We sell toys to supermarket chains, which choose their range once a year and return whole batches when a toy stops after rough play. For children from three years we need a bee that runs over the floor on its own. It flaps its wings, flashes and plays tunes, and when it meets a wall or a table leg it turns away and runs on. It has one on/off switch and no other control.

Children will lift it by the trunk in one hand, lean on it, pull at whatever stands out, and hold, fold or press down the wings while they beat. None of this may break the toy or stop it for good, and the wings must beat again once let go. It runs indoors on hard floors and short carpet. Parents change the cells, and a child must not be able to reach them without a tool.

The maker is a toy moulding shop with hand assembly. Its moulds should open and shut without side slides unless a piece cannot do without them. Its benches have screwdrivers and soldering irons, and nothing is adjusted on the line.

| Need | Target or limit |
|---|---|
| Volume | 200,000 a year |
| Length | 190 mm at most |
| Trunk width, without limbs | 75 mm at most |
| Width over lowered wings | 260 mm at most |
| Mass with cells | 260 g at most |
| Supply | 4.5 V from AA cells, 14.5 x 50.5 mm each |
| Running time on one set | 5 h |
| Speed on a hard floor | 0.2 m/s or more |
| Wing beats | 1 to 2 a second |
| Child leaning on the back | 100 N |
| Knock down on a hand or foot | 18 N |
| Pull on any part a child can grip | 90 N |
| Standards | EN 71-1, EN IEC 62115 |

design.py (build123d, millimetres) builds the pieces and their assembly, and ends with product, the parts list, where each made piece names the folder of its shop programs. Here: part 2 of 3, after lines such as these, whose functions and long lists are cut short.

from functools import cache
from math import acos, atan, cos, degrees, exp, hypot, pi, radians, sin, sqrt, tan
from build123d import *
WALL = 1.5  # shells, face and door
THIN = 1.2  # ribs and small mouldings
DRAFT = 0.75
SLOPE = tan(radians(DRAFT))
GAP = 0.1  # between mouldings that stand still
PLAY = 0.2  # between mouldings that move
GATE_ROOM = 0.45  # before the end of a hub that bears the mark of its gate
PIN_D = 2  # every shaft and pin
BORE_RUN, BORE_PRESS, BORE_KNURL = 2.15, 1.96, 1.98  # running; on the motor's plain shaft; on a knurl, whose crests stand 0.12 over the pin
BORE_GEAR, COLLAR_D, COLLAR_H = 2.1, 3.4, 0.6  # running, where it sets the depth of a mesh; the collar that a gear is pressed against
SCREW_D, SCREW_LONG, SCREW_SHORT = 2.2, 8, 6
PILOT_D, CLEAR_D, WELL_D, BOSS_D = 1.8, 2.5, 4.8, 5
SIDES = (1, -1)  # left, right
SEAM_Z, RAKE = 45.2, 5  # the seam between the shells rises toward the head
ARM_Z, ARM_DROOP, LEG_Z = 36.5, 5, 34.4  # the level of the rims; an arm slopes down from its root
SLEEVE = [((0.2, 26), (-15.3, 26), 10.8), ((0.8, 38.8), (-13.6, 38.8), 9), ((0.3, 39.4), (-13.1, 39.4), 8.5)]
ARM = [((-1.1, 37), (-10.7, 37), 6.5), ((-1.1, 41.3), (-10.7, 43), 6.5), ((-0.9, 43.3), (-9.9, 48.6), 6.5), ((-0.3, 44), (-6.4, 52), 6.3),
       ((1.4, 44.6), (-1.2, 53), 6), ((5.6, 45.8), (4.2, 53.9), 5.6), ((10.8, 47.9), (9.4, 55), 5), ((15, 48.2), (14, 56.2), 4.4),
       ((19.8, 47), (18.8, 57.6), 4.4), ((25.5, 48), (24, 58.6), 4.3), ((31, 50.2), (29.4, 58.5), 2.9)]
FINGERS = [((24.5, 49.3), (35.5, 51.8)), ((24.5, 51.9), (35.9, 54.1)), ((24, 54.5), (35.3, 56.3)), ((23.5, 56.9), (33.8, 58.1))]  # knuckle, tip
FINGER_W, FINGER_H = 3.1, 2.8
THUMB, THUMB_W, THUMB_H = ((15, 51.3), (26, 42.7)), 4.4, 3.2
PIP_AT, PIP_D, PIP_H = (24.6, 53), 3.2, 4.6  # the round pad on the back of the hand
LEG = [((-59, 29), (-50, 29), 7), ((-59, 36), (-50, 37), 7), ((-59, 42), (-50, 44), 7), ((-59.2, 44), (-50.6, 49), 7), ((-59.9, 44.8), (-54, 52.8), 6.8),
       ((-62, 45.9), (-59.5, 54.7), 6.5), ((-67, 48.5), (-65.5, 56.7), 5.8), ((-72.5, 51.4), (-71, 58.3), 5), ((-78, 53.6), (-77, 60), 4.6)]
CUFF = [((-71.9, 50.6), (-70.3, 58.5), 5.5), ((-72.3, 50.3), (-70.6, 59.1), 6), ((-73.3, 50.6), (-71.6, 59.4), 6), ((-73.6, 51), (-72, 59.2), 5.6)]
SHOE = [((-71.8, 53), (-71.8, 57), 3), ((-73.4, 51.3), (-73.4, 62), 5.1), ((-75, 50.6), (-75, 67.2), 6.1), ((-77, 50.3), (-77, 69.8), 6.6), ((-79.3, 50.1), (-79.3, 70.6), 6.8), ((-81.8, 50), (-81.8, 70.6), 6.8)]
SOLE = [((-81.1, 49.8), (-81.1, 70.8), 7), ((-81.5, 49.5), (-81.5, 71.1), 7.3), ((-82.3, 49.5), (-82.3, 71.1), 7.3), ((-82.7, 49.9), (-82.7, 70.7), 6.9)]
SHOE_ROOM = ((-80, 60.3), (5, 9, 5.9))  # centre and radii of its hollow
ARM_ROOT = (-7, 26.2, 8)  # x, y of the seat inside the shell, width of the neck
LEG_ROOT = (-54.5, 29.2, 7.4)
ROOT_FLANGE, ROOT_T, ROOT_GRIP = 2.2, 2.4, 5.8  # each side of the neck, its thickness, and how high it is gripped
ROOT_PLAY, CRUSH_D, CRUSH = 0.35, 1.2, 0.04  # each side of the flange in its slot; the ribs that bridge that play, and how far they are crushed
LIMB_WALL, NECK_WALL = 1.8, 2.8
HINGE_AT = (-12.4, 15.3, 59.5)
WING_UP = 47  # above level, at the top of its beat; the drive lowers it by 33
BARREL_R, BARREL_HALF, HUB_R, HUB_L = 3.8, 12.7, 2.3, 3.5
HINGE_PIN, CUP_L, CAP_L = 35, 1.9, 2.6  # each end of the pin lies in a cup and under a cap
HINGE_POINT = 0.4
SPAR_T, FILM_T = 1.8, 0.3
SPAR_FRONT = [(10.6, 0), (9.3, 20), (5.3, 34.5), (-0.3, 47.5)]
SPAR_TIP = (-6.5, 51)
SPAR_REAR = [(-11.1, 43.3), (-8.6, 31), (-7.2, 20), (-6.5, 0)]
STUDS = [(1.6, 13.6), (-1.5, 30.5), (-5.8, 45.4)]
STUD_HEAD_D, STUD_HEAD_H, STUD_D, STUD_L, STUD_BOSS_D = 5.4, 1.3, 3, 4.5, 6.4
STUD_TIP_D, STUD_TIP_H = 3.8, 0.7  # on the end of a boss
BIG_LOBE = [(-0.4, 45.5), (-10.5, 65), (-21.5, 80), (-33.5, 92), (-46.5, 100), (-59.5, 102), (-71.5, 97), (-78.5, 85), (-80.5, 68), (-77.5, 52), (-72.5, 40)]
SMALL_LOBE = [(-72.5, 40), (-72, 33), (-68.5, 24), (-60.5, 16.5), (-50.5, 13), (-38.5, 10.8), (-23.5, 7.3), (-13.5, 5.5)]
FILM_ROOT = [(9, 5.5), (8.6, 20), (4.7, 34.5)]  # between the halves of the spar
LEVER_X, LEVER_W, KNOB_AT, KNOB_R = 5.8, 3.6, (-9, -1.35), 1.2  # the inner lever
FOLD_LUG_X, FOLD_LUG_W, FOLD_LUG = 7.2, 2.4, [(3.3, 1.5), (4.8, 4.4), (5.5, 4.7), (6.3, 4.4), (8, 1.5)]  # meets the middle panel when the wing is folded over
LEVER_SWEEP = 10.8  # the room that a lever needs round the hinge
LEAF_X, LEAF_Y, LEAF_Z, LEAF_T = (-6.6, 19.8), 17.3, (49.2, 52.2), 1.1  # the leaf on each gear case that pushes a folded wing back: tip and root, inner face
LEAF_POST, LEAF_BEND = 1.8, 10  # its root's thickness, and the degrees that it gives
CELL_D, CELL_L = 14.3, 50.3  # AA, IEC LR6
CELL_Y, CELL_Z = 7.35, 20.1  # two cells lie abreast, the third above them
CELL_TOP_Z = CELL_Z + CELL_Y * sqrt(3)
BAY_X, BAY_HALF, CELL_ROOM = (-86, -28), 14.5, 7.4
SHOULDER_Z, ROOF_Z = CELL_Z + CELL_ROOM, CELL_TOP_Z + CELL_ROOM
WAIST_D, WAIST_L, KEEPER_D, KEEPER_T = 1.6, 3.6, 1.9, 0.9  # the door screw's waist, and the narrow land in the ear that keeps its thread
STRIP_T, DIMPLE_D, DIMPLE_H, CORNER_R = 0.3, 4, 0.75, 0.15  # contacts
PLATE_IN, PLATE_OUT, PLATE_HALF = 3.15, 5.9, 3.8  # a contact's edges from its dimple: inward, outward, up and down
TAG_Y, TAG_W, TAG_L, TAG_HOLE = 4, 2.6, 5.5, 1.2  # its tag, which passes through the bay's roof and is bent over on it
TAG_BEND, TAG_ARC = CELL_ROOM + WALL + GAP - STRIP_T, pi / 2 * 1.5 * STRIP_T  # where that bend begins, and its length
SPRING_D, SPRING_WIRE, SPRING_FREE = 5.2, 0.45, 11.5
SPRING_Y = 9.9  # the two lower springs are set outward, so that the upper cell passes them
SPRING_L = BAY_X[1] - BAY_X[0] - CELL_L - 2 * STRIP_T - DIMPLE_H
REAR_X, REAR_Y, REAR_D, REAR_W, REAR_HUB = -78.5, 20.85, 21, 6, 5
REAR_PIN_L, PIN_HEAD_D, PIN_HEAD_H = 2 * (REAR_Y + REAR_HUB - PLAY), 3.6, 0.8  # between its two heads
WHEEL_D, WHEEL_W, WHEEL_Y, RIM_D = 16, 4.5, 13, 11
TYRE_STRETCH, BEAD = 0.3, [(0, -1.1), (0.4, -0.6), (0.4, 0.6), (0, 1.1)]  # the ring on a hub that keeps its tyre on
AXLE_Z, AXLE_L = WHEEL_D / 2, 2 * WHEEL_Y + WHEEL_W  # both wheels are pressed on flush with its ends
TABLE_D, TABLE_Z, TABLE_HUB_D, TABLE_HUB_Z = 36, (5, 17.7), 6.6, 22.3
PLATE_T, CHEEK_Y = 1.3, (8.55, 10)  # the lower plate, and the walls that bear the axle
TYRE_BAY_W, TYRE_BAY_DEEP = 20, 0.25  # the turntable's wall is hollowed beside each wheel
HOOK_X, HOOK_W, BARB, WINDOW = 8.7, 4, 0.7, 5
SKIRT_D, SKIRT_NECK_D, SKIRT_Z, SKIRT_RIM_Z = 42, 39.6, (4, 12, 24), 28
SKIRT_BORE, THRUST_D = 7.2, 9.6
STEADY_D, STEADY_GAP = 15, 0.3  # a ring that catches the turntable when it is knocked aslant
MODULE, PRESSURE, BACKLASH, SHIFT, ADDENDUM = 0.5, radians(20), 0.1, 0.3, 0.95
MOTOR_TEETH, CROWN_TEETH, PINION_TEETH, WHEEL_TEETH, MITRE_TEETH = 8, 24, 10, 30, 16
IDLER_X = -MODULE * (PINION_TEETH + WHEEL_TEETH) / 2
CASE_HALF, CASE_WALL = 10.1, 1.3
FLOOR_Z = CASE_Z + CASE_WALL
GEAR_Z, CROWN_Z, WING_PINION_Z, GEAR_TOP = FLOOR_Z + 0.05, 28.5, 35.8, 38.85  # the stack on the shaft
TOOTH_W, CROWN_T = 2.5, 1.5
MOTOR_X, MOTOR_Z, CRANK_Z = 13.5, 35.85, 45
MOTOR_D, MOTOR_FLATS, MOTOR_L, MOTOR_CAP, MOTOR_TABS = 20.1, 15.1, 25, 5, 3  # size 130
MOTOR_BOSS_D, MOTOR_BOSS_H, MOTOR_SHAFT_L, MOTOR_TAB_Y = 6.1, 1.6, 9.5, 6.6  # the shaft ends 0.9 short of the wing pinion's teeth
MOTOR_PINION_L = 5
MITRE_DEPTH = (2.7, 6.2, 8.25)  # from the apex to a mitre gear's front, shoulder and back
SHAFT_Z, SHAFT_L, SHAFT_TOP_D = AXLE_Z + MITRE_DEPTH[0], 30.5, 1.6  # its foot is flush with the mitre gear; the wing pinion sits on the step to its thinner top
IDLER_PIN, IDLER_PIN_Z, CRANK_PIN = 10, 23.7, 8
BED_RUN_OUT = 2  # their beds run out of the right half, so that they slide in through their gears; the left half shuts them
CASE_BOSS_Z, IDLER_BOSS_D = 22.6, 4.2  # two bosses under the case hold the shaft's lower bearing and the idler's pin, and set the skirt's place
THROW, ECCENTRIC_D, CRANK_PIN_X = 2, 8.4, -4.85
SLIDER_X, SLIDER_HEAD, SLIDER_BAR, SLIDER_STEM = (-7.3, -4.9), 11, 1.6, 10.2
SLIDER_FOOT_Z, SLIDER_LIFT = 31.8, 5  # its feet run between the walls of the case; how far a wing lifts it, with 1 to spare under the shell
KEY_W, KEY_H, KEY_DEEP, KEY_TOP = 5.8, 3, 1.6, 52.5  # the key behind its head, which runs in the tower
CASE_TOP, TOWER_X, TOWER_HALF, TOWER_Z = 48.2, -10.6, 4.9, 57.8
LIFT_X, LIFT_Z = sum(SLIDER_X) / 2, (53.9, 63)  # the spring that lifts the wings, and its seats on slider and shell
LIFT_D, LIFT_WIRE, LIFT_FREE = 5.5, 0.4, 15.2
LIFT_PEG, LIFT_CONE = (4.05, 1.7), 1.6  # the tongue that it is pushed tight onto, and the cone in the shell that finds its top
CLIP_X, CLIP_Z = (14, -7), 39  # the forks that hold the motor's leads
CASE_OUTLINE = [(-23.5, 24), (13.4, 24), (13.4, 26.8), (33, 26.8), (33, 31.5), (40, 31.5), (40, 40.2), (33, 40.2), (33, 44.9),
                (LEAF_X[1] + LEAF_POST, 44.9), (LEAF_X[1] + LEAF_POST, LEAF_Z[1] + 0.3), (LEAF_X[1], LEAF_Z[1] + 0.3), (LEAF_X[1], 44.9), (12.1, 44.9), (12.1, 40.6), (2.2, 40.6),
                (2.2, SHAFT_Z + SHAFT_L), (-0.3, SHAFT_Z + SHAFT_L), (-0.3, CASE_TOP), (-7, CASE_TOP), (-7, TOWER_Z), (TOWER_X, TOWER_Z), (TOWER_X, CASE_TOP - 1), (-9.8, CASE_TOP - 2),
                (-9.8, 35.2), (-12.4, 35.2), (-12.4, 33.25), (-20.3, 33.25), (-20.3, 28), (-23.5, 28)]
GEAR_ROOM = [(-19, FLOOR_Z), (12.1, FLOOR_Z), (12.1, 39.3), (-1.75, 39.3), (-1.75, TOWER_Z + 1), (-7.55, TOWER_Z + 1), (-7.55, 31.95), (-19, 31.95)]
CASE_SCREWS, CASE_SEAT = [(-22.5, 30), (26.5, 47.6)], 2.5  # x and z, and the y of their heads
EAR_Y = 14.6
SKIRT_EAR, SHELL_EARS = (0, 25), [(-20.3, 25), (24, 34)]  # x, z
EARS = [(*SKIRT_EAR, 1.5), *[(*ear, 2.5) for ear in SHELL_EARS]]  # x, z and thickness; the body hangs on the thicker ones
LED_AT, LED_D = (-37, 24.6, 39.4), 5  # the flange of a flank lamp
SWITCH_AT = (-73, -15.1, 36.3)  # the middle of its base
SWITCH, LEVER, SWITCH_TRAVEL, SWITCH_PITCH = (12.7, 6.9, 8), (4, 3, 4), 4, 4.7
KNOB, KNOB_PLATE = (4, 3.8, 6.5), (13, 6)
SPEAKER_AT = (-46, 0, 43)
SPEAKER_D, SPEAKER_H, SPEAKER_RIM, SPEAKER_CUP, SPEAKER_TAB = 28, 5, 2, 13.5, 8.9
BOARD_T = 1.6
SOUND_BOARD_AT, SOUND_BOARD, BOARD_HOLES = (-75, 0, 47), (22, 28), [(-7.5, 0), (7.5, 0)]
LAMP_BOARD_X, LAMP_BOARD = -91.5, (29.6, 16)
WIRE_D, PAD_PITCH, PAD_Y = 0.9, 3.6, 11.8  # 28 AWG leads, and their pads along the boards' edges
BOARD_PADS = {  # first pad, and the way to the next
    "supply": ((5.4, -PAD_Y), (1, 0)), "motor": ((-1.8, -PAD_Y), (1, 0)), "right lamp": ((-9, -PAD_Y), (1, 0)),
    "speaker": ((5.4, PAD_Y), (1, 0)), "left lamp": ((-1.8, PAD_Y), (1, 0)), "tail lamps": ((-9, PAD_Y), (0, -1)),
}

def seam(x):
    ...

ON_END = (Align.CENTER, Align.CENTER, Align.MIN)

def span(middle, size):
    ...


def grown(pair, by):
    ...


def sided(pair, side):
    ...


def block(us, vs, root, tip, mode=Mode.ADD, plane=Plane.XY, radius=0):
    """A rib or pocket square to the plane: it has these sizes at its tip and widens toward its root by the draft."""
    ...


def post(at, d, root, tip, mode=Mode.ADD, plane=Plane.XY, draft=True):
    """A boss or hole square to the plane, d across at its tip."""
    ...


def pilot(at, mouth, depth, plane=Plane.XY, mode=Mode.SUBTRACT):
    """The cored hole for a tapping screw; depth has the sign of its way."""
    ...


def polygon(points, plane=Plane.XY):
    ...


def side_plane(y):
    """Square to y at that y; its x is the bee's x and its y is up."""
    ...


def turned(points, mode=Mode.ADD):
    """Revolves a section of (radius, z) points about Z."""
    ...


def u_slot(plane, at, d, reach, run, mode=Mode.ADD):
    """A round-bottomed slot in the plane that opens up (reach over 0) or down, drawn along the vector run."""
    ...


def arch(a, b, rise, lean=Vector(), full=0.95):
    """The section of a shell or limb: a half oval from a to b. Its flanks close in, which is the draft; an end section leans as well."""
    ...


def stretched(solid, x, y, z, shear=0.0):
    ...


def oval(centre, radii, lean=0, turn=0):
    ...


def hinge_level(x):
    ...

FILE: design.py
# ================================================================ limbs
def eased(rows):
    """Puts a row between each two on a smooth curve, so that the loft does not swell."""
    flat = [(*a, *b, high) for a, b, high in rows]
    ends = [[2 * p - q for p, q in zip(*pair)] for pair in (flat[:2], flat[:-3:-1])]
    line, out = [ends[0], *flat, ends[1]], [flat[0]]
    for before, a, b, after in zip(line, line[1:], line[2:], line[3:]):
        out += [[(9 * (q + r) - p - s) / 16 for p, q, r, s in zip(before, a, b, after)], b]
    return [(row[:2], row[2:4], row[4]) for row in out]


def limb_loft(rows, z, inset=0.0, ruled=False):
    """A limb's body over the level z, or the hollow in it; both reach a little under z."""
    rows, under, sections = rows if ruled else eased(rows), 0.3 + inset, []
    for k, (a, b, high) in enumerate(rows):
        a, b = Vector(*a, z - under), Vector(*b, z - under)
        way = (b - a).normalized()
        ahead = way.cross(Vector(0, 0, 1))
        inward = Vector(rows[1 if k == 0 else k - 1][0]) - a
        lean = ahead * (2 * SLOPE if ahead.dot(inward) > 0 else -2 * SLOPE) if k in (0, len(rows) - 1) else Vector()
        sections.append(arch(a + way * inset, b - way * inset, high - inset + under, lean).outer_wire())
    return Solid.make_loft(sections, ruled)


def finger(knuckle, tip, wide, high):
    """A half-buried rod with round ends, taller than it is wide, that droops toward its tip."""
    reach = Vector(tip) - Vector(knuckle)
    with BuildPart() as rod:
        with BuildSketch():
            with Locations((-reach.length / 2, 0)):
                SlotOverall(reach.length, wide)
            split(bisect_by=Plane.XZ, keep=Keep.BOTTOM)
        revolve(axis=Axis.X)
    tall = stretched(rod.part.solid().rotate(Axis.X, -90), 1, 1, 2 * (high + 0.4) / wide, shear=-0.05)
    return Pos(*tip, ARM_Z - 0.55) * Rot(0, 0, degrees(atan(reach.Y / reach.X))) * tall


def limb_root(root, z, skin, droop, inset=0.0):
    """The neck that is clamped between the shells and the flange behind their wall, or the channel inset in the neck."""
    x, seat, neck = root
    tilt = radians(RAKE + droop)
    high = (seam(x) - z + CRUSH / 2 - inset) * cos(radians(RAKE)) / cos(tilt)
    lid = Plane(origin=(x, 0, z + high), z_dir=(-sin(tilt), 0, cos(tilt)))
    half, lean = neck / 2 - GAP / 2 - inset, 12 * tan(radians(1 if inset else droop + 1))
    with BuildPart() as anchor:
        outline = polygon([(x - half, z - 0.3), (x + half, z - 0.3), (x + half - lean, z + 12), (x - half + 0.2, z + 12)], Plane.XZ.offset(-skin))
        extrude(outline, 12, both=True)
        block(span(x, 20), (seat - (-ROOT_PLAY if inset else 1), skin), z - 2, z + 12, Mode.INTERSECT)
        if not inset:
            edge = [(ROOT_T / 2, z - 0.3), (ROOT_T / 2, z + ROOT_GRIP), (ROOT_T / 2 - PLAY, z + 12)]  # no draft where the crush ribs grip
            flange = [(seat - ROOT_PLAY - ROOT_T / 2 + way * out, level) for way in SIDES for out, level in edge[::way]]
            extrude(polygon(flange, Plane.YZ.offset(x)), neck / 2 + ROOT_FLANGE + 0.5, both=True)
            block(span(x, neck + 2 * ROOT_FLANGE), (0, skin + 1), z - 0.3, z + 12, Mode.INTERSECT)
        split(bisect_by=lid, keep=Keep.BOTTOM)
    return anchor.part


def arm_hollow(inset):
    """What the core takes out of an arm from below."""
    (front, _), (rear, _), high = SLEEVE[0]
    (a, y), (b, _), low = SLEEVE[1]
    start = ARM_ROOT[1] + 3.1 + inset
    with BuildPart() as hollow:
        add(limb_loft([((front, start), (rear + 0.5, start), high - 0.6), ((a, y + 0.4 - inset), (b, y + 0.4 - inset), low)], ARM_Z, inset, ruled=True))
        add(limb_loft(ARM[:-1], ARM_Z, inset))
        add(limb_root(ARM_ROOT, ARM_Z, start + 1, ARM_DROOP, NECK_WALL))
    return hollow.part


def make_arm_left():
    flank = Plane(origin=(ARM_ROOT[0], 28.8, ARM_Z), z_dir=(0.045, 1, -0.015))  # where the sleeve meets the body
    with BuildPart() as arm:
        add(limb_loft(SLEEVE, ARM_Z, ruled=True))
        split(bisect_by=flank)
        add(limb_loft(ARM, ARM_Z))
        for knuckle, tip in FINGERS:
            add(finger(knuckle, tip, FINGER_W, FINGER_H))
        add(finger(*THUMB, THUMB_W, THUMB_H))
        post(PIP_AT, PIP_D, ARM_Z + 1, ARM_Z + PIP_H)
        add(limb_root(ARM_ROOT, ARM_Z, flank.origin.Y + 0.8, ARM_DROOP))
        add(arm_hollow(LIMB_WALL), mode=Mode.SUBTRACT)
        split(bisect_by=Plane.XY.offset(ARM_Z))
    return arm.part


def make_arm_right():
    return mirror(make_arm_left(), Plane.XZ)


def leg_hollow(inset):
    (a, _), (b, _), high = LEG[0]
    start = LEG_ROOT[1] + 2.9 + inset
    centre, radii = SHOE_ROOM
    with BuildPart() as hollow:
        add(oval((*centre, LEG_Z - 0.4), radii))
        split(bisect_by=Plane(origin=(SOLE[-1][0][0] + inset, 0, LEG_Z), z_dir=(1, 0, -0.03)))
        add(limb_loft([((a, start), (b, start), high), *LEG[1:]], LEG_Z, inset))
        add(limb_root(LEG_ROOT, LEG_Z, start + 1, 0, NECK_WALL))
    return hollow.part


def make_leg_left():
    flank = Plane(origin=(LEG_ROOT[0], 31.75, LEG_Z), z_dir=(0.07, 1, -0.015))
    with BuildPart() as leg:
        add(limb_loft(LEG, LEG_Z))
        split(bisect_by=flank)
        add(limb_loft(SHOE, LEG_Z))
        for rows in (CUFF, SOLE):
            add(limb_loft(rows, LEG_Z, ruled=True))
        add(limb_root(LEG_ROOT, LEG_Z, flank.origin.Y + 0.6, 0))
        add(leg_hollow(LIMB_WALL), mode=Mode.SUBTRACT)
        split(bisect_by=Plane.XY.offset(LEG_Z))
    return leg.part


def make_leg_right():
    return mirror(make_leg_left(), Plane.XZ)


ARM_PLACE = Pos(ARM_ROOT[0], 0, ARM_Z) * Rot(0, ARM_DROOP, 0) * Pos(-ARM_ROOT[0], 0, -ARM_Z)


# ================================================================ wings
def spar_blade(low, high):
    with BuildSketch(Plane.XY.offset(low)) as outline:
        with BuildLine():
            Spline(*SPAR_FRONT)
            ThreePointArc(SPAR_FRONT[-1], SPAR_TIP, SPAR_REAR[0])
            Spline(*SPAR_REAR)
            Line(SPAR_REAR[-1], SPAR_FRONT[0])
        make_face()
    with BuildPart() as blade:
        extrude(outline.sketch, high - low)
        outer = blade.faces().sort_by(Axis.Z)[-1 if high > 0 else 0]
        fillet(outer.edges().filter_by(lambda e: e.center().Y > 1), 0.8)
    return blade.part


def make_spar_top_left():
    with BuildPart() as spar:
        add(spar_blade(FILM_T / 2, FILM_T / 2 + SPAR_T))
        post((0, 0), 2 * BARREL_R, -BARREL_HALF, FOLD_LUG_X + FOLD_LUG_W / 2, plane=Plane.YZ, draft=False)
        post((0, 0), 2 * BARREL_R - 0.6, 0, BARREL_HALF, plane=Plane.YZ, draft=False)
        extrude(polygon(FOLD_LUG, Plane.YZ.offset(FOLD_LUG_X - FOLD_LUG_W / 2)), FOLD_LUG_W, dir=(1, 0, 0))
        split(bisect_by=Plane.XY.offset(FILM_T / 2))
        post((0, 0), 2 * (HUB_R + GAP), -BARREL_HALF, BARREL_HALF, Mode.SUBTRACT, Plane.YZ, draft=False)
        for at in STUDS:
            post(at, STUD_D + GAP, 0, BARREL_R, Mode.SUBTRACT, draft=False)
    return spar.part


def make_spar_top_right():
    return mirror(make_spar_top_left(), Plane.XZ)


def stud_boss(face):
    """Under the spar, round a stud's shank: a boss with a rounded edge and a small tip."""
    r, tip, low = STUD_BOSS_D / 2, STUD_TIP_D / 2, face - SPAR_T
    with BuildPart() as boss:
        with BuildSketch(Plane.XZ) as section:
            Polygon((0, face + 1), (0, low - STUD_TIP_H), (tip - 0.4, low - STUD_TIP_H), (tip, low), (r, low), (r + GAP, face + 1), align=None)
            fillet(section.vertices().group_by(Axis.Y)[1].sort_by(Axis.X)[-1], 0.9)
        revolve(axis=Axis.Z)
    return boss.part


def make_spar_left():
    under = -FILM_T / 2
    (r, n), shank = KNOB_AT, (-1.9, -3.6)
    with BuildPart() as spar:
        add(spar_blade(under, under - SPAR_T))
        post((0, 0), 2 * BARREL_R, -BARREL_HALF, BARREL_HALF, plane=Plane.YZ, draft=False)
        split(bisect_by=Plane.XY.offset(under), keep=Keep.BOTTOM)
        post((0, 0), 2 * HUB_R, HUB_L - BARREL_HALF, BARREL_HALF - HUB_L, Mode.SUBTRACT, Plane.YZ, draft=False)
        for end in SIDES:
            post((0, 0), 2 * HUB_R, end * BARREL_HALF, end * (BARREL_HALF - HUB_L), plane=Plane.YZ, draft=False)
        with BuildSketch(Plane.YZ.offset(LEVER_X - LEVER_W / 2)):  # the lever that the slider presses down
            with BuildLine():
                Polyline((r + KNOB_R, n), (r + KNOB_R + GAP, shank[0]), (-BARREL_R - 0.15, shank[0]), (-BARREL_R - 0.05, under), (-3, under), (-1, shank[1]), (r - KNOB_R + 0.3, shank[1]), (r - KNOB_R, n))
                ThreePointArc((r - KNOB_R, n), (r, n + KNOB_R), (r + KNOB_R, n))
            make_face()
        extrude(amount=LEVER_W, dir=(1, 0, 0))
        with Locations(*STUDS):
            add(stud_boss(under - SPAR_T))
        for at in STUDS:
            post(at, STUD_D + 0.04, 0, under - 2 * SPAR_T + 0.95, Mode.SUBTRACT, draft=False)
        post((0, 0), BORE_KNURL, 0, BARREL_HALF, Mode.SUBTRACT, Plane.YZ, draft=False)  # the pin is tight in the front hub only
        post((0, 0), BORE_GEAR, -BARREL_HALF, 0, Mode.SUBTRACT, Plane.YZ, draft=False)
        with Locations(Plane.YZ.offset(BARREL_HALF - HINGE_POINT)):
            Cone(BORE_KNURL / 2, BORE_KNURL / 2 + HINGE_POINT, HINGE_POINT, align=ON_END, mode=Mode.SUBTRACT)
    return spar.part


def make_spar_right():
    return mirror(make_spar_left(), Plane.XZ)


def film_outline():
    with BuildSketch() as outline:
        with BuildLine():
            Spline(*BIG_LOBE)
            Spline(*SMALL_LOBE)
            Polyline(SMALL_LOBE[-1], *FILM_ROOT, BIG_LOBE[0])
        make_face()
    return outline.sketch


def make_wing_film():
    with BuildPart() as film:
        with BuildSketch(Plane.XY.offset(-FILM_T / 2)):
            add(film_outline())
            with Locations(*STUDS):
                Circle((STUD_D + 2 * GAP) / 2, mode=Mode.SUBTRACT)
        extrude(amount=FILM_T, dir=(0, 0, 1))
    return film.part


def make_stud():
    with BuildPart() as stud:
        with BuildSketch(Plane.XZ):
            with BuildLine():
                Polyline((0, STUD_HEAD_H), (0, -STUD_L), (STUD_D / 2 - 0.3, -STUD_L), (STUD_D / 2, 0.3 - STUD_L), (STUD_D / 2, 0), (STUD_HEAD_D / 2, 0), (STUD_HEAD_D / 2, 0.4))
                TangentArc((0, STUD_HEAD_H), (STUD_HEAD_D / 2, 0.4), tangent=(1, 0))
            make_face()
        revolve(axis=Axis.Z)
    return stud.part


def hinge(side, angle=WING_UP):
    return Pos(HINGE_AT[0], side * HINGE_AT[1], HINGE_AT[2]) * Rot(0, -RAKE, 0) * Rot(side * angle, 0, 0)


# ================================================================ gears, moulded in acetal
def involute(angle):
    return tan(angle) - angle


def tooth_angle(teeth, shift, radius):
    """Half the angle that a tooth spans at that radius."""
    base = MODULE * teeth / 2 * cos(PRESSURE)
    return (pi / 2 + 2 * shift * tan(PRESSURE) - BACKLASH / MODULE / 2) / teeth + involute(PRESSURE) - involute(acos(min(base / radius, 1)))


def spur(teeth, low, high):
    """Spur teeth between two levels. Pinions are shifted out and have a gap on x; wheels are shifted in and have a tooth there."""
    shift = SHIFT if teeth < WHEEL_TEETH else -SHIFT
    pitch = MODULE * teeth / 2
    root, tip = pitch - MODULE * (1.15 - shift), pitch + MODULE * (ADDENDUM + shift)
    flank = [max(root + 0.02, pitch * cos(PRESSURE)), (max(root, pitch * cos(PRESSURE)) + 2 * tip) / 3 - 0.15, tip]
    at = lambda radius, angle: (radius * cos(angle), radius * sin(angle))
    with BuildSketch(Plane.XY.offset(low)) as outline:
        with BuildLine():
            for k in range(teeth):
                middle = 2 * pi * (k + (shift > 0) / 2) / teeth
                up, down = ([at(r, middle + side * tooth_angle(teeth, shift, r)) for r in flank] for side in (-1, 1))
                foot = tooth_angle(teeth, shift, flank[0]) + 0.02 / pitch
                ThreePointArc(*up)
                Line(up[-1], down[-1])
                ThreePointArc(*down)
                following = middle + 2 * pi / teeth
                Polyline(down[0], at(root, middle + foot), at(root, following - foot), at(flank[0], following - tooth_angle(teeth, shift, flank[0])))
        make_face()
    extrude(outline.sketch, high - low, dir=(0, 0, 1))


def crown_depths(pinion):
    """How far the tips and roots of a crown gear lie from its pinion's axis."""
    pitch = MODULE * pinion / 2
    return pitch - MODULE * (0.9 - SHIFT), pitch + MODULE * (1.1 + SHIFT)


def crown(teeth, pinion, axis_z):
    """A disc with face teeth for a pinion whose axis lies at axis_z; the flanks lean more toward the rim."""
    pitch = MODULE * teeth / 2
    tip, root = crown_depths(pinion)
    sections = []
    for radius in (pitch - 0.3, pitch + 0.3, pitch + 0.95):
        lean, rolling = acos(min(pitch * cos(PRESSURE) / radius, cos(radians(15)))), radius * pinion / teeth
        half = pi * radius / teeth - rolling * tooth_angle(pinion, SHIFT, rolling) - BACKLASH / 2
        top, foot = (max(half + (depth - rolling) * tan(lean), 0.11) for depth in (tip, root + 0.1))
        foot = min(foot, pi * radius / teeth - 0.12)
        sections.append(Wire.make_polygon([(radius, -foot, axis_z - root - 0.1), (radius, foot, axis_z - root - 0.1), (radius, top, axis_z - tip), (radius, -top, axis_z - tip)]))
    post((0, 0), 2 * pitch + 2.2, axis_z - root - CROWN_T, axis_z - root, draft=False)
    with PolarLocations(0, teeth):
        add(Solid.make_loft(sections, ruled=True))


def bore(d, low, high):
    """A hole on z with a lead-in at each end."""
    turned([(0, low), (d / 2 + 0.2, low), (d / 2, low + 0.2), (d / 2, high - 0.2), (d / 2 + 0.2, high), (0, high)], Mode.SUBTRACT)


def dish(hub_d, rim_d, face, floor):
    """Cores a wheel from one face, down to its web."""
    lean = 0.1
    turned([(hub_d / 2, face), (hub_d / 2 + lean, floor), (rim_d / 2 - lean, floor), (rim_d / 2, face)], Mode.SUBTRACT)


def pinion(teeth, length, hole):
    with BuildPart() as gear:
        spur(teeth, 0, length)
        bore(hole, 0, length + 1)  # with a lead-in at the end that goes on first
    return gear.part


def make_motor_pinion():
    return pinion(MOTOR_TEETH, MOTOR_PINION_L, BORE_PRESS)


def make_wing_pinion():
    return pinion(PINION_TEETH, GEAR_TOP - WING_PINION_Z, SHAFT_TOP_D + BORE_KNURL - PIN_D)


def make_crown_gear():
    """Turns freely on the shaft: the motor drives its face teeth, and its pinion drives the idler."""
    length = WING_PINION_Z - GATE_ROOM - CROWN_Z
    with BuildPart() as gear:
        crown(CROWN_TEETH, MOTOR_TEETH, MOTOR_Z - CROWN_Z)
        spur(PINION_TEETH, 0, MOTOR_Z - CROWN_Z - crown_depths(MOTOR_TEETH)[1] - CROWN_T)
        post((0, 0), 4.2, TOOTH_W + 1, length)
        bore(BORE_GEAR, 0, length)
    return gear.part


def make_idler_gear():
    low = CROWN_Z + PLAY - GEAR_Z
    with BuildPart() as gear:
        spur(PINION_TEETH, 0, low)
        spur(WHEEL_TEETH, low, low + TOOTH_W)
        dish(4.4, 11.4, low + TOOTH_W, low + 1.4)
        post((0, 0), 4.2, low + 1, low + TOOTH_W + 0.3)
        bore(BORE_GEAR, 0, low + TOOTH_W + 0.3)
    return gear.part


def make_output_gear():
    """Pressed down onto the shaft's collar; the crown gear rides on its hub."""
    length = CROWN_Z - GAP - GEAR_Z
    with BuildPart() as gear:
        spur(WHEEL_TEETH, 0.35, 0.35 + TOOTH_W)
        dish(5, 11.4, 0.35 + TOOTH_W, 1.75)
        post((0, 0), 4.8, COLLAR_H, length, draft=False)
        post((0, 0), COLLAR_D + PLAY, 0, COLLAR_H, Mode.SUBTRACT, draft=False)
        bore(BORE_KNURL, COLLAR_H, length)
    return gear.part


def make_crank_gear():
    """A crown gear with the eccentric that works the wing slider. The wing pinion's axis lies at z = 0."""
    back = -crown_depths(PINION_TEETH)[1] - CROWN_T
    rear, front = GEAR_ROOM[5][0] + PLAY, GEAR_ROOM[3][0] - GATE_ROOM
    with BuildPart() as gear:
        crown(WHEEL_TEETH, PINION_TEETH, 0)
        post((0, 0), 4.2, back + 1, front)
        post((THROW, 0), ECCENTRIC_D, back + 0.5, rear, draft=False)
        post((THROW + 1.5, 0), 2.8, SLIDER_X[0] - 1, back, Mode.SUBTRACT)
        bore(BORE_GEAR, rear, front)
    return gear.part


def make_mitre_gear():
    """Its cone's apex is the origin, and it lies under it."""
    front, shoulder, back = MITRE_DEPTH
    cone = MODULE * MITRE_TEETH / sqrt(2)
    rim = MODULE * (MITRE_TEETH / 2 + 0.7)
    root = tan(pi / 4 - atan(1.25 * MODULE / cone))
    virtual = MITRE_TEETH * sqrt(2)
    heights = (-1.6 * MODULE, 0, 0.9 * MODULE)
    halves = [tooth_angle(virtual, 0, cone + h) * (cone + h) - 0.02 for h in heights]
    profile = [(-w, h) for w, h in zip(halves, heights)] + [(w, h) for w, h in zip(halves, heights)][::-1]
    sections = [Wire.make_polygon([Vector((cone + h) / sqrt(2), w, (h - cone) / sqrt(2)) * size for w, h in profile]) for size in (0.5, 1.3)]
    with BuildPart() as gear:
        with PolarLocations(0, MITRE_TEETH):
            add(Solid.make_loft(sections, ruled=True))
        turned([(0, -front + 1), ((front - 1) * root, -front + 1), ((shoulder + 1) * root, -shoulder - 1), (0, -shoulder - 1)])
        post((0, 0), 2 * rim, -shoulder, -front, Mode.INTERSECT, draft=False)
        post((0, 0), 4.8, -shoulder, -back)
        bore(BORE_KNURL, -back, -front)
    return gear.part


def knob_level(angle, x):
    """The height at which the slider touches a wing's lever."""
    (r, n), turn = KNOB_AT, radians(angle)
    return hinge_level(x) + (r * sin(turn) + n * cos(turn) + KNOB_R) / cos(radians(RAKE))


def make_wing_slider():
    """A fork that rides on the eccentric. Its spring presses both levers down and so lifts the wings; the eccentric only lets them sink.
    A hand that presses a wing down lifts the fork off the eccentric, and the gears feel nothing. Feet and key guide it over 20.7 mm with
    0.2 of play, so it tilts half a degree, and one wing lifts it at any friction under 0.5. Its origin is the eccentric's middle."""
    thick, middle = SLIDER_X[1] - SLIDER_X[0], CRANK_Z - THROW
    rear, front = (knob_level(WING_UP, x) - middle for x in SLIDER_X)
    mouth, r = ECCENTRIC_D + 2 * THROW + 2 * PLAY, ECCENTRIC_D / 2
    foot, key, seat = (z - middle for z in (SLIDER_FOOT_Z, KEY_TOP, LIFT_Z[0]))
    with BuildPart() as slider:
        with BuildSketch(Plane.YZ):
            with Locations((0, foot)):
                RectangleRounded(2 * (CASE_HALF - GAP), key - foot, 0.4, align=(Align.CENTER, Align.MIN))
            with Locations(*[(side * HINGE_AT[1], hinge_level(LIFT_X) - SLIDER_LIFT - middle) for side in SIDES]):
                Circle(LEVER_SWEEP, mode=Mode.SUBTRACT)
            Rectangle(SLIDER_STEM, rear + 1, align=(Align.CENTER, Align.MIN))
            with Locations((0, r)):
                RectangleRounded(mouth, 3 * ECCENTRIC_D, r - 0.5, align=(Align.CENTER, Align.MAX), mode=Mode.SUBTRACT)
        extrude(amount=thick)
        extrude(polygon([(0, rear), (thick, front), (thick, rear + SLIDER_BAR), (0, rear + SLIDER_BAR)], Plane.XZ), SLIDER_HEAD, both=True)
        with Locations((thick / 2, 0, seat)):  # the spring's seat, and the tongue on it
            Box(thick, LIFT_D + 0.7, 2 * SLIDER_BAR, align=ON_END, mode=Mode.SUBTRACT)
        with BuildSketch(Plane.YZ):
            with Locations((0, seat)):
                RectangleRounded(LIFT_PEG[0], 2 * LIFT_PEG[1], 0.6)
        extrude(amount=thick)
        with BuildSketch(Plane.YZ):  # the key
            with Locations((0, key)):
                RectangleRounded(KEY_W, KEY_H, 0.4, align=(Align.CENTER, Align.MAX))
        extrude(amount=-KEY_DEEP)
    return slider.part


def coil(d, wire, length):
    with BuildPart() as spring:
        post((0, 0), d, 0, length, draft=False)
        post((0, 0), d - 2 * wire, 0, length, Mode.SUBTRACT, draft=False)
    return spring.part


def make_wing_spring():
    """2.4 N with the wings up, against the 0.7 N that they need; 4.3 N with a wing pressed onto its stop."""
    return coil(LIFT_D, LIFT_WIRE, LIFT_Z[1] - LIFT_Z[0])

# ================================================================ gear case, split along the plane of its shafts
def case_rooms(run_out):
    """The rooms for gears and motor in the right half, and the beds of the shafts."""
    with BuildPart() as rooms:
        extrude(polygon(GEAR_ROOM, Plane.XZ), CASE_HALF, taper=DRAFT)
        block((SLIDER_X[1] + 0.15, SLIDER_X[1] + THIN), (SLIDER_FOOT_Z, CASE_TOP - 0.5), CASE_HALF + 0.5, CASE_HALF - 1.2, Mode.SUBTRACT, Plane.XZ)  # guides the slider's leg
        block((SLIDER_X[0] - KEY_DEEP - 0.3, SLIDER_X[0]), (KEY_TOP - KEY_H - 0.4, TOWER_Z + 1), 0, KEY_W / 2 + GAP, plane=Plane.XZ)  # and its key
        block(span(MOTOR_X + MOTOR_L / 2, MOTOR_L + GAP), span(MOTOR_Z, MOTOR_FLATS + 0.05), 0, CASE_HALF, plane=Plane.XZ)
        block(span(MOTOR_X + MOTOR_L + 1, 4), span(MOTOR_Z, MOTOR_FLATS - 2), 0, MOTOR_TAB_Y + 1.2, plane=Plane.XZ)
        post((0, 0), BORE_GEAR, CASE_BOSS_Z - 1, FLOOR_Z + 1, draft=False)  # the shaft's collar rides on the floor round this bearing
        post((0, 0), SHAFT_TOP_D + BORE_GEAR - PIN_D, GEAR_TOP - 1, SHAFT_Z + SHAFT_L + PLAY, draft=False)  # open, so that an anvil backs the shaft when the mitre gear goes on
        post((IDLER_X, 0), PIN_D + 0.02, IDLER_PIN_Z - GAP / 2 - run_out, IDLER_PIN_Z + IDLER_PIN + GAP / 2, draft=False)
        post((0, CRANK_Z), PIN_D + 0.02, *span(CRANK_PIN_X + run_out / 2, CRANK_PIN + GAP + run_out), plane=Plane.YZ, draft=False)
        post((0, MOTOR_Z), MOTOR_BOSS_D + GAP, MOTOR_X - 3, MOTOR_X + 1, plane=Plane.YZ, draft=False)
    return rooms.part


def case_half(run_out):
    """The right half, as far as the two are alike."""
    outer = CASE_HALF + CASE_WALL
    with BuildPart() as case:
        extrude(polygon(CASE_OUTLINE, Plane.XZ), outer, taper=DRAFT)
        block((TOWER_X - 1, SLIDER_X[1]), (CASE_TOP + PLAY, TOWER_Z + 1), outer + 1, TOWER_HALF, Mode.SUBTRACT, Plane.XZ)  # the levers pass beside the tower
        for x, d in ((0, SKIRT_BORE - GAP), (IDLER_X, IDLER_BOSS_D)):
            section = [(x, CASE_BOSS_Z), (x + d / 2 - 0.4, CASE_BOSS_Z), (x + d / 2, CASE_BOSS_Z + 0.4), (x + d / 2, FLOOR_Z - 0.5), (x, FLOOR_Z - 0.5)]
            revolve(polygon(section, Plane.XZ), Axis((x, 0, 0), (0, 0, -1)), 180)
        block((LEAF_X[1] + 0.25, LEAF_X[1] + LEAF_POST - 0.25), LEAF_Z, outer - 1, LEAF_Y + LEAF_T, plane=Plane.XZ)
        block((LEAF_X[0], LEAF_X[1] + 1), grown(LEAF_Z, -0.05), LEAF_Y, LEAF_Y + LEAF_T, plane=Plane.XZ)
        for at in CASE_SCREWS:
            post(at, WELL_D + 2, 0, outer, plane=Plane.XZ)
        for x, z, thick in EARS:
            block(span(x, 5.6), (z + 0.04, z + thick - 0.04), CASE_HALF, EAR_Y + 3, plane=Plane.XZ)
            u_slot(Plane.XY.offset(z - 0.3), (x, -EAR_Y), CLEAR_D, -4, (0, 0, thick + 0.6), Mode.SUBTRACT)
        add(case_rooms(run_out), mode=Mode.SUBTRACT)
    return case.part


def make_gear_case_right():
    with BuildPart() as case:
        add(case_half(BED_RUN_OUT))
        for at in CASE_SCREWS:
            post(at, 4, 0.5, -1, plane=Plane.XZ)  # spigot
            pilot(at, -1, SCREW_LONG, Plane.XZ)
            post(at, WELL_D - 0.3, CASE_HALF + 2, SCREW_LONG - CASE_SEAT + 1, Mode.SUBTRACT, Plane.XZ)
        for x in CLIP_X:
            for side in SIDES:
                block(span(x, 3), span(CLIP_Z + side * (WIRE_D + GAP + THIN) / 2, THIN), CASE_HALF + 1, CASE_HALF + CASE_WALL + 3 * WIRE_D, plane=Plane.XZ)
    return case.part


def make_gear_case_left():
    with BuildPart() as case:
        add(case_half(0).mirror(Plane.XZ))
        for at in CASE_SCREWS:
            post(at, 4.15, 0.5, -1.05, Mode.SUBTRACT, Plane.XZ)
            post(at, CLEAR_D, 0, -CASE_SEAT - 1, Mode.SUBTRACT, Plane.XZ, draft=False)
            post(at, WELL_D - 0.3, -CASE_HALF - 2, -CASE_SEAT, Mode.SUBTRACT, Plane.XZ)
    return case.part


# ================================================================ skirt, turntable and wheels
def make_skirt():
    foot, step, top = SKIRT_Z
    ring, neck, roof = SKIRT_D / 2, SKIRT_NECK_D / 2, top - CASE_WALL
    hub, thrust, steady, seat = SKIRT_BORE / 2, THRUST_D / 2, STEADY_D / 2, TABLE_Z[1]
    with BuildPart() as skirt:
        turned([(ring - 1.4, foot), (ring - 0.3, foot), (ring, foot + 0.3), (ring - 0.15, step), (neck, step), (neck - 0.25, SKIRT_RIM_Z), (neck - 1.35, SKIRT_RIM_Z), (neck - 1.45, top),
                (hub, top), (hub, roof), (hub + GAP, seat + 0.3), (hub + 0.3, seat), (thrust, seat), (thrust + 0.1, roof),
                (steady - THIN - 0.1, roof), (steady - THIN, seat + STEADY_GAP), (steady, seat + STEADY_GAP), (steady + 0.1, roof),
                (neck - 1.45, roof), (neck - 1.25, step - CASE_WALL), (ring - 1.5, step - CASE_WALL)])
        for turn in range(0, 360, 90):
            block((neck - 0.7, ring - 0.45), span(0, 1.6), step - 0.5, top - 0.3, plane=Plane(Rot(0, 0, turn)))
        block((-30, 30), span(0, 2 * (CASE_HALF + CASE_WALL + PLAY)), SKIRT_RIM_Z + 1, top, Mode.SUBTRACT)
        post((IDLER_X, 0), IDLER_BOSS_D + GAP, top + 1, roof - 0.3, Mode.SUBTRACT, draft=False)
        for side in SIDES:
            at = (SKIRT_EAR[0], side * EAR_Y)
            post(at, BOSS_D, top - 0.5, SKIRT_EAR[1])
            post(at, BOSS_D, top - 0.5, TABLE_Z[1] + 1)
            pilot(at, SKIRT_EAR[1], 0.8 - SCREW_SHORT)
    return skirt.part


def hook_windows():
    """The windows in the turntable's roof through which its barbs are moulded."""
    with BuildPart() as windows:
        for end in SIDES:
            block(sided((HOOK_X, HOOK_X + 2 * THIN), end), span(0, HOOK_W + 0.5), TABLE_Z[1] + 1, TABLE_Z[0] + 0.15)
    return windows.part


def make_turntable():
    """It swivels on the steel shaft, and rocks on it enough to keep both wheels on the floor."""
    (low, high), r = TABLE_Z, TABLE_D / 2
    hub, roof = TABLE_HUB_D / 2, TABLE_Z[1] - THIN
    with BuildPart() as inside:
        for side in SIDES:
            block((-r, r), grown(sided(CHEEK_Y, side), -0.1), roof + 0.5, low)
            u_slot(side_plane(side * (CHEEK_Y[0] - 1)), (0, AXLE_Z), BORE_RUN, -4, (0, side * 4, 0), Mode.SUBTRACT)
        post((0, 0), TABLE_D - THIN, low, high, Mode.INTERSECT, draft=False)
        for end in SIDES:  # snap hooks for the lower plate
            tip = low - PLATE_T
            hook = [(HOOK_X - 1.6, roof + 0.5), (HOOK_X - THIN, tip), (HOOK_X - 0.2, tip), (HOOK_X + BARB, low - 0.2), (HOOK_X + BARB, low + 0.15), (HOOK_X, low + 0.15), (HOOK_X - 0.15, roof + 0.5)]
            with BuildPart(mode=Mode.PRIVATE) as arm:
                extrude(polygon([(end * x, z) for x, z in hook], Plane.XZ), HOOK_W, both=True)
                block((-r, r), span(0, HOOK_W), roof + 1, tip, Mode.INTERSECT)
            add(arm.part)
    with BuildPart() as bays:  # keep the tyres off the wall at both ends of the axle's float
        for side in SIDES:
            block(span(0, TYRE_BAY_W), sided((CHEEK_Y[1] + 1, r), side), low - 1, roof)
        post((0, 0), 2 * (r - THIN - 0.16 + TYRE_BAY_DEEP), low - 1, roof, Mode.INTERSECT)
    with BuildPart() as table:
        turned([(r - THIN, low), (r, low), (r - 0.17, high - 0.5), (r - 0.67, high), (hub, high), (hub - 0.06, TABLE_HUB_Z - 0.4), (hub - 0.4, TABLE_HUB_Z), (0, TABLE_HUB_Z), (0, roof), (r - THIN - 0.16, roof)])
        add(inside.part)
        add(bays.part, mode=Mode.SUBTRACT)
        add(hook_windows(), mode=Mode.SUBTRACT)
        bore(BORE_RUN, roof, TABLE_HUB_Z)
    return table.part


def make_turntable_plate():
    top, r = TABLE_Z[0], TABLE_D / 2
    under, gear = top - PLATE_T, MODULE * (MITRE_TEETH / 2 + 1.4)
    with BuildPart() as plate:
        post((0, AXLE_Z), 2 * (gear + THIN), 1.2, CHEEK_Y[1] - 0.4, plane=Plane.XZ, draft=False)  # the bulge under the mitre gear
        split(bisect_by=Plane.XY.offset(top), keep=Keep.BOTTOM)
        with BuildSketch(Plane.XY.offset(under)) as outline:
            Circle(r)
            with Locations((0, CHEEK_Y[1] + 10), (0, -CHEEK_Y[1] - 10)):
                RectangleRounded(WHEEL_D + 4.6, 20, 3, mode=Mode.SUBTRACT)
            fillet(outline.vertices().group_by(lambda v: round(abs(v.Y), 2))[-1], 0.5)
        extrude(amount=PLATE_T)
        post((0, AXLE_Z), 2 * gear, MITRE_DEPTH[0] - 0.3, MITRE_DEPTH[2], Mode.SUBTRACT, Plane.XZ, draft=False)
        with BuildSketch(Plane.XY.offset(top)):  # spigot
            Circle(r - THIN - 0.15)
            Circle(r - 2 * THIN - 0.15, mode=Mode.SUBTRACT)
            Rectangle(TABLE_D, 2 * CHEEK_Y[0] - 3, mode=Mode.INTERSECT)
        extrude(amount=WALL)
        for side in SIDES:
            block(span(0, BORE_RUN - 0.15), grown(sided(CHEEK_Y, side), -0.1), top - 0.5, AXLE_Z - BORE_RUN / 2)  # closes the axle's bearing
            block(sided((HOOK_X + GAP, HOOK_X + WINDOW / 2 + THIN), side), span(0, WINDOW + 2 * THIN), top - 0.5, top + PLAY + THIN)  # the ledge that the barb holds
            block(sided(span(HOOK_X, WINDOW), side), span(0, WINDOW), under - 1, top + 0.15, Mode.SUBTRACT)
    return plate.part


def make_driven_hub():
    with BuildPart() as hub:
        r, half = (RIM_D + TYRE_STRETCH) / 2, WHEEL_W / 2
        turned([(0, -half), (r, -half), *[(r + out, z) for out, z in BEAD], (r, half), (0, half)])
        for face in SIDES:
            dish(4.6, RIM_D - 2.2, face * WHEEL_W / 2, face * 0.7)
        post((0, 0), 4.4, 0, CHEEK_Y[1] + PLAY - WHEEL_Y)
        bore(BORE_KNURL, CHEEK_Y[1] + PLAY - WHEEL_Y, WHEEL_W / 2)
    return hub.part


def make_tyre():
    half, crown_r = WHEEL_W / 2, (WHEEL_D - WHEEL_W) / 2
    with BuildPart() as tyre:
        with BuildSketch(Plane.XZ):
            with BuildLine():
                Polyline((crown_r, half), (RIM_D / 2, half), *[(RIM_D / 2 + out, z) for out, z in BEAD[::-1]], (RIM_D / 2, -half), (crown_r, -half))
                ThreePointArc((crown_r, -half), (WHEEL_D / 2, 0), (crown_r, half))
            make_face()
        revolve(axis=Axis.Z)
    return tyre.part


def make_rear_wheel():
    r = REAR_D / 2
    with BuildPart() as wheel:
        turned([(0, -0.3), (2.4, -0.3), (2.5, 0), (r - 0.6, 0), (r - 0.1, 0.5), (r, REAR_W / 2), (r - 0.1, REAR_W - 0.4), (r - 0.45, REAR_W), (r - 1.35, REAR_W), (r - 1.5, 1.4), (2.5, 1.4), (2.4, REAR_HUB - 0.3), (0, REAR_HUB - 0.3)])
        bore(BORE_RUN, -0.3, REAR_HUB - 0.3)
    return wheel.part


def pin_end(z, way, d=PIN_D, point=0.2):
    """Radius and z round the pointed end of a steel pin at z; way is 1 at its top and -1 at its foot."""
    return [(d / 2, z - way * point), (d / 2 - point, z), (0, z)][::way]


def pin_head(z, way):
    r = PIN_HEAD_D / 2
    return [(PIN_D / 2, z), (r, z), (r, z + way * (PIN_HEAD_H - 0.3)), (r - 0.3, z + way * PIN_HEAD_H), (0, z + way * PIN_HEAD_H)][::way]


def pin_collar(z):
    return [(PIN_D / 2, z), (COLLAR_D / 2, z), (COLLAR_D / 2, z + COLLAR_H), (PIN_D / 2, z + COLLAR_H)]


AXLE_SECTION = [*pin_end(-AXLE_L / 2, -1), *pin_collar(-MITRE_DEPTH[0]), *pin_end(AXLE_L / 2, 1)]
SHAFT_SECTION = [*pin_end(SHAFT_Z, -1), *pin_collar(GEAR_Z), (PIN_D / 2, WING_PINION_Z), (SHAFT_TOP_D / 2, WING_PINION_Z + 0.2), *pin_end(SHAFT_Z + SHAFT_L, 1, SHAFT_TOP_D)]
HINGE_SECTION = [*pin_end(-HINGE_PIN, -1, point=HINGE_POINT), *pin_end(0, 1)]


def steel_pin(section):
    with BuildPart() as pin:
        turned(section)
    return pin.part


def make_drive_axle():
    return steel_pin(AXLE_SECTION)


def make_rear_pin():
    """One pin through the door carries both rear wheels; its second head is riveted over after they are on."""
    return steel_pin([*pin_head(-REAR_PIN_L, -1), *pin_head(0, 1)])


def make_hinge_pin():
    return steel_pin(HINGE_SECTION)


def make_drive_shaft():
    return steel_pin(SHAFT_SECTION)


# ================================================================ contacts; each lies in x and y, with its dimples toward +z
def tag(x):
    """From right to left over a tag."""
    left, right = span(x, TAG_W)
    return [(right, CELL_ROOM), (right, CELL_ROOM + TAG_L), (left, CELL_ROOM + TAG_L), (left, CELL_ROOM)]


def terminal_outline():
    return [(-PLATE_IN, -PLATE_HALF), (PLATE_OUT, -PLATE_HALF), (PLATE_OUT, CELL_ROOM), *tag(TAG_Y), (-PLATE_IN, CELL_ROOM)]


def bridge_end():
    """The left end of a bridge, from its upper edge over the tag to its lower edge."""
    half, inner = CELL_Y + PLATE_OUT, CELL_Y + TAG_Y - TAG_W
    return [(-inner, PLATE_HALF), (-inner, CELL_ROOM), *tag(-CELL_Y - TAG_Y), (-half, CELL_ROOM), (-half, -PLATE_HALF)]


def front_bridge_outline():
    return bridge_end() + [(-x, y) for x, y in bridge_end()[::-1]]


def rear_bridge_outline():
    top = ROOF_Z - CELL_Z
    return [*bridge_end(), (PLATE_IN, -PLATE_HALF), (PLATE_IN, top), (-PLATE_IN, top), (-PLATE_IN, PLATE_HALF)]


DIMPLES = {"terminal": [(0, 0)], "front": [(-SPRING_Y, 0), (CELL_Y, 0)], "rear": [(-SPRING_Y, 0), (0, CELL_TOP_Z - CELL_Z)]}
TAG_EYE = (TAG_Y, CELL_ROOM + TAG_L - 1.4)


def contact(outline, dimples, holes=()):
    r = DIMPLE_D / 2
    with BuildPart() as plate:
        with BuildSketch() as blank:
            add(polygon(outline))
            fillet(blank.vertices(), CORNER_R)
        extrude(amount=STRIP_T, dir=(0, 0, 1))
        with Locations(*[(x, y, STRIP_T) for x, y in dimples]):
            Cone(r, r - DIMPLE_H, DIMPLE_H, align=ON_END)
        with Locations(*dimples):
            Cone(r, r - DIMPLE_H, DIMPLE_H, align=ON_END, mode=Mode.SUBTRACT)
        for at in holes:
            post(at, TAG_HOLE, -1, 1, Mode.SUBTRACT, draft=False)
    return plate.part


def bent_over(flat, *tags):
    """The contact as it is set in the bay, with the tags at these x bent square."""
    with BuildPart() as plate:
        add(flat)
        for x in tags:
            zone = Solid.make_box(TAG_W + 1, TAG_L, 2, Plane((x - TAG_W / 2 - 0.5, TAG_BEND, -1)))
            tip = (flat & zone.translate((0, TAG_ARC, 0))).solid().translate((0, -TAG_BEND - TAG_ARC, 0))
            add(zone, mode=Mode.SUBTRACT)
            with BuildSketch(Plane.XZ.offset(-TAG_BEND)):
                with Locations((x, STRIP_T / 2)):
                    Rectangle(TAG_W, STRIP_T)
            revolve(axis=Axis((0, TAG_BEND, 2 * STRIP_T), (1, 0, 0)), revolution_arc=90)
            add(tip.rotate(Axis.X, 90).translate((0, TAG_BEND + 2 * STRIP_T, 2 * STRIP_T)))
    return plate.part


def make_terminal():
    return bent_over(contact(terminal_outline(), DIMPLES["terminal"], [TAG_EYE]), TAG_Y)


def make_front_bridge():
    return bent_over(contact(front_bridge_outline(), DIMPLES["front"]), CELL_Y + TAG_Y, -CELL_Y - TAG_Y)


def make_rear_bridge():
    return bent_over(contact(rear_bridge_outline(), DIMPLES["rear"]), -CELL_Y - TAG_Y)


def make_cell_spring():
    return coil(SPRING_D, SPRING_WIRE, SPRING_L)


# ================================================================ switch knob and boards
def make_switch_slider():
    """It lies captive between the switch and the flank. Its origin is the tip of the switch's lever, and z points outward."""
    with BuildPart() as slider:
        block(span(0, KNOB_PLATE[0]), span(0, KNOB_PLATE[1]), 0, THIN, radius=1)
        block(span(0, KNOB[0] - 0.15), span(0, KNOB[1] - 0.15), THIN - 0.5, KNOB[2], radius=0.6)
        block(span(0, LEVER[0] + 2.6), span(0, LEVER[1] + 2.6), 0.5, -3)
        with Locations((0, 0, -3)):
            Box(LEVER[0] + PLAY, LEVER[1] + PLAY, 3, align=ON_END, mode=Mode.SUBTRACT)
    return slider.part


def make_sound_board():
    with BuildPart() as board:
        with BuildSketch():
            RectangleRounded(*SOUND_BOARD, 1)
            with Locations(*BOARD_HOLES):
                Circle(CLEAR_D / 2, mode=Mode.SUBTRACT)
        extrude(amount=BOARD_T)
    return board.part


def make_lamp_board():
    with BuildPart() as board:
        with BuildSketch():
            RectangleRounded(*LAMP_BOARD, 0.5)
        extrude(amount=BOARD_T)
    return board.part


# ================================================================ bought parts
def make_motor():
    with BuildPart() as motor:
        for shrink, low, high in ((0, MOTOR_CAP - MOTOR_L, 0), (1, -MOTOR_L, MOTOR_CAP - MOTOR_L)):  # the can, and its end cap
            with BuildSketch(Plane.XY.offset(low)):
                Circle((MOTOR_D - shrink) / 2)
                Rectangle(MOTOR_D + 1, MOTOR_FLATS - shrink, mode=Mode.INTERSECT)
            extrude(amount=high - low)
        fillet(motor.faces().sort_by(Axis.Z)[-1].edges(), 0.9)
        post((0, 0), MOTOR_BOSS_D, -MOTOR_L - MOTOR_TABS / 2, MOTOR_BOSS_H, draft=False)
        post((0, 0), PIN_D + 0.04, -MOTOR_BOSS_H - 1, MOTOR_BOSS_H, Mode.SUBTRACT, draft=False)
        with Locations(*[(side * MOTOR_TAB_Y, 0, -MOTOR_L - MOTOR_TABS) for side in SIDES]):
            Box(0.4, 2, MOTOR_TABS, align=ON_END)
    return motor.part


def make_motor_shaft():
    with BuildPart() as shaft:
        post((0, 0), PIN_D, -MOTOR_BOSS_H - 0.9, MOTOR_SHAFT_L, draft=False)
        chamfer(shaft.edges().group_by(Axis.Z)[-1], 0.2)
    return shaft.part


def make_capacitor():
    """A ceramic disc whose leads are bent out to the motor's terminals."""
    with BuildPart() as capacitor:
        post((0, 4), 4.5, -1, 1, plane=Plane.YZ, draft=False)
        fillet(capacitor.edges().filter_by(GeomType.CIRCLE), 0.8)
        for side in SIDES:
            post((0, side * 1.25), 0.45, 0, 3, draft=False)
            post((0, 0), 0.5, side, side * (MOTOR_TAB_Y - 0.2), plane=Plane.XZ, draft=False)
    return capacitor.part


def make_switch():
    with BuildPart() as body:
        Box(SWITCH[0] - 0.4, SWITCH[1] - 0.4, SWITCH[2], align=ON_END)
        with Locations((0, 0, 0.8)):
            Box(SWITCH[0], SWITCH[1], SWITCH[2] - 0.8, align=ON_END)
        with Locations((0, 0, SWITCH[2])):
            Box(LEVER[0] + SWITCH_TRAVEL + 0.2, LEVER[1] + 0.2, 2, mode=Mode.SUBTRACT)
        with Locations(*[(k * SWITCH_PITCH, 0, -1.2) for k in (-1, 0, 1)]):
            Box(1.2, 0.4, 4)
    return body.part


def make_switch_lever():
    with BuildPart() as lever:
        with Locations((-SWITCH_TRAVEL / 2, 0, SWITCH[2] - 0.95)):
            Box(LEVER[0], LEVER[1], LEVER[2] + 0.95, align=ON_END)
    return lever.part


def make_speaker_basket():
    rim = SPEAKER_D / 2
    with BuildPart() as basket:
        turned([(0, -2.6), (rim - 3, -2.6), (rim - 2.8, -0.6), (rim, -0.6), (rim, -1.1), (rim - 2.3, -1.1), (rim - 2.6, -3.1), (0, -3.1)])
        with PolarLocations(SPEAKER_TAB, 6):
            Cylinder(1.1, 20, mode=Mode.SUBTRACT)
        post((0, 0), SPEAKER_CUP, -SPEAKER_H, -2.6, draft=False)  # the magnet in its cup
        fillet(basket.edges().group_by(Axis.Z)[0], 0.5)
    return basket.part


def make_speaker_cone():
    edge, coil = SPEAKER_D / 2 - SPEAKER_RIM - 0.02, 4.9
    with BuildPart() as cone:
        with BuildSketch(Plane.XZ):
            with BuildLine():
                for up in (0, 0.25):
                    Polyline((edge, up - 0.6), (edge - 2.8, up - 0.6), (coil, up - 2))
                    ThreePointArc((coil, up - 2), (coil / 2, up - 1.1), (0, up - 0.8))
                Line((edge, -0.6), (edge, -0.35))
                Line((0, -0.8), (0, -0.55))
            make_face()
        revolve(axis=Axis.Z)
    return cone.part


def make_speaker_gasket():
    with BuildPart() as gasket:
        post((0, 0), SPEAKER_D, -0.6, 0, draft=False)
        post((0, 0), SPEAKER_D - 2 * SPEAKER_RIM, -0.6, 0, Mode.SUBTRACT, draft=False)
    return gasket.part


def make_speaker_terminals():
    with BuildPart() as terminals:
        with Locations((0, -SPEAKER_TAB, -3.7)):
            Box(5.1, 3.6, 0.6, align=ON_END)
        for side in SIDES:
            post((side * 1.35, -SPEAKER_TAB), 2.2, -3.7, -3.9, draft=False)
    return terminals.part


def make_led():
    with BuildPart() as led:
        post((0, 0), LED_D, 0, 8.6, draft=False)
        fillet(led.edges().group_by(Axis.Z)[-1], LED_D / 2 - 0.05)
        post((0, 0), LED_D + 0.8, 0, 1, draft=False)
        with Locations((-1.25, 0, -2), (1.25, 0, -2)):
            Box(0.5, 0.5, 4)
    return led.part


def make_cell():
    r, can = CELL_D / 2, CELL_L - 1.2
    with BuildPart() as cell:
        turned([(0, 0), (r - 0.4, 0), (r, 0.5), (r, can - 0.5), (r - 0.4, can), (2.55, can), (2.55, CELL_L), (0, CELL_L)])
    return cell.part


def tapping_screw(length, waisted=False):
    r = SCREW_D / 2
    shank = [(0.4, -length), (r, 1 - length), (r, -WAIST_L), (WAIST_D / 2, -WAIST_L), (WAIST_D / 2, 0)] if waisted else [(0.2, -length), (r, 1.76 - length), (r, 0)]
    with BuildPart() as screw:
        turned([(0, -length), *shank, (2.1, 0), (2.1, 1.06), (1.4, 1.83), (0, 1.83)])
        for turn in (0, 90):  # cross recess
            extrude(polygon([(-1.2, 1.9), (-0.3, 0.6), (0.3, 0.6), (1.2, 1.9)], Plane(Rot(90, turn, 0))), 0.25, both=True, mode=Mode.SUBTRACT)
    return screw.part


def dowel(length):
    """ISO 2338, standing on z = 0."""
    with BuildPart() as pin:
        post((0, 0), PIN_D, 0, length, draft=False)
        chamfer(pin.edges().filter_by(GeomType.CIRCLE), 0.2)
    return pin.part


# ================================================================ places
def along(origin, z_dir, x_dir=None):
    return Location(Plane(origin, x_dir=x_dir, z_dir=z_dir))


def on_wall(end, y, z):
    """On the rear (end 0) or front (end 1) wall of the bay, facing into it."""
    return along((BAY_X[end], y, z), (SIDES[end], 0, 0), (0, SIDES[end], 0))


def pad(name, k):
    (x, y), (dx, dy) = BOARD_PADS[name]
    return (SOUND_BOARD_AT[0] + x + k * dx * PAD_PITCH, y + k * dy * PAD_PITCH, SOUND_BOARD_AT[2] + BOARD_T)


def clipped(k):
    """The straight run of a motor lead through the forks on the gear case."""
    return [(x, -(CASE_HALF + CASE_WALL + (k + 0.6) * (WIRE_D + GAP)), CLIP_Z) for x in (CLIP_X[0] + 6, *CLIP_X, CLIP_X[1] - 5)]


def lead(colour, start, leaving, *points):
    """A wire from start through the points; the last of them is the way in which it arrives."""
    *way, arriving = [start, *points]
    turns = [leaving, *[tuple((Vector(c) - Vector(b)).normalized() + (Vector(b) - Vector(a)).normalized()) for a, b, c in zip(way, way[1:], way[2:])], arriving]
    return {"d": WIRE_D, "finish": f"{colour} plastic", "through": [["body", [round(v, 2) for v in p], [round(v, 2) for v in Vector(t).normalized()]] for p, t in zip(way, turns)]}


if __name__ == "__main__":
    UP, DOWN, AHEAD, BACK, LEFT, RIGHT = (0, 0, 1), (0, 0, -1), (1, 0, 0), (-1, 0, 0), (0, 1, 0), (0, -1, 0)
    screw, short_screw = tapping_screw(SCREW_LONG), tapping_screw(SCREW_SHORT)
    film, stud, mitre, tyre, cell, led = make_wing_film(), make_stud(), make_mitre_gear(), make_tyre(), make_cell(), make_led()
    terminal, spring, rear_wheel, hub, hinge_pin = make_terminal(), make_cell_spring(), make_rear_wheel(), make_driven_hub(), make_hinge_pin()
    motor_at = along((MOTOR_X, 0, MOTOR_Z), BACK, LEFT)
    switch_at = along(SWITCH_AT, RIGHT, AHEAD)
    speaker_at = along(SPEAKER_AT, DOWN, LEFT)
    wheel_at = [along((0, side * WHEEL_Y, AXLE_Z), (0, side, 0), AHEAD) for side in SIDES]
    cells = [(1, 0, CELL_TOP_Z), (0, -CELL_Y, CELL_Z), (1, CELL_Y, CELL_Z)]  # the wall at the minus end, y, z
    springs = [cells[0], (0, -SPRING_Y, CELL_Z), (1, SPRING_Y, CELL_Z)]
    eye = Pos(TAG_Y, TAG_BEND + 2 * STRIP_T, TAG_EYE[1] - TAG_BEND - TAG_ARC + 2 * STRIP_T)
    tab_x = MOTOR_X + MOTOR_L + MOTOR_TABS
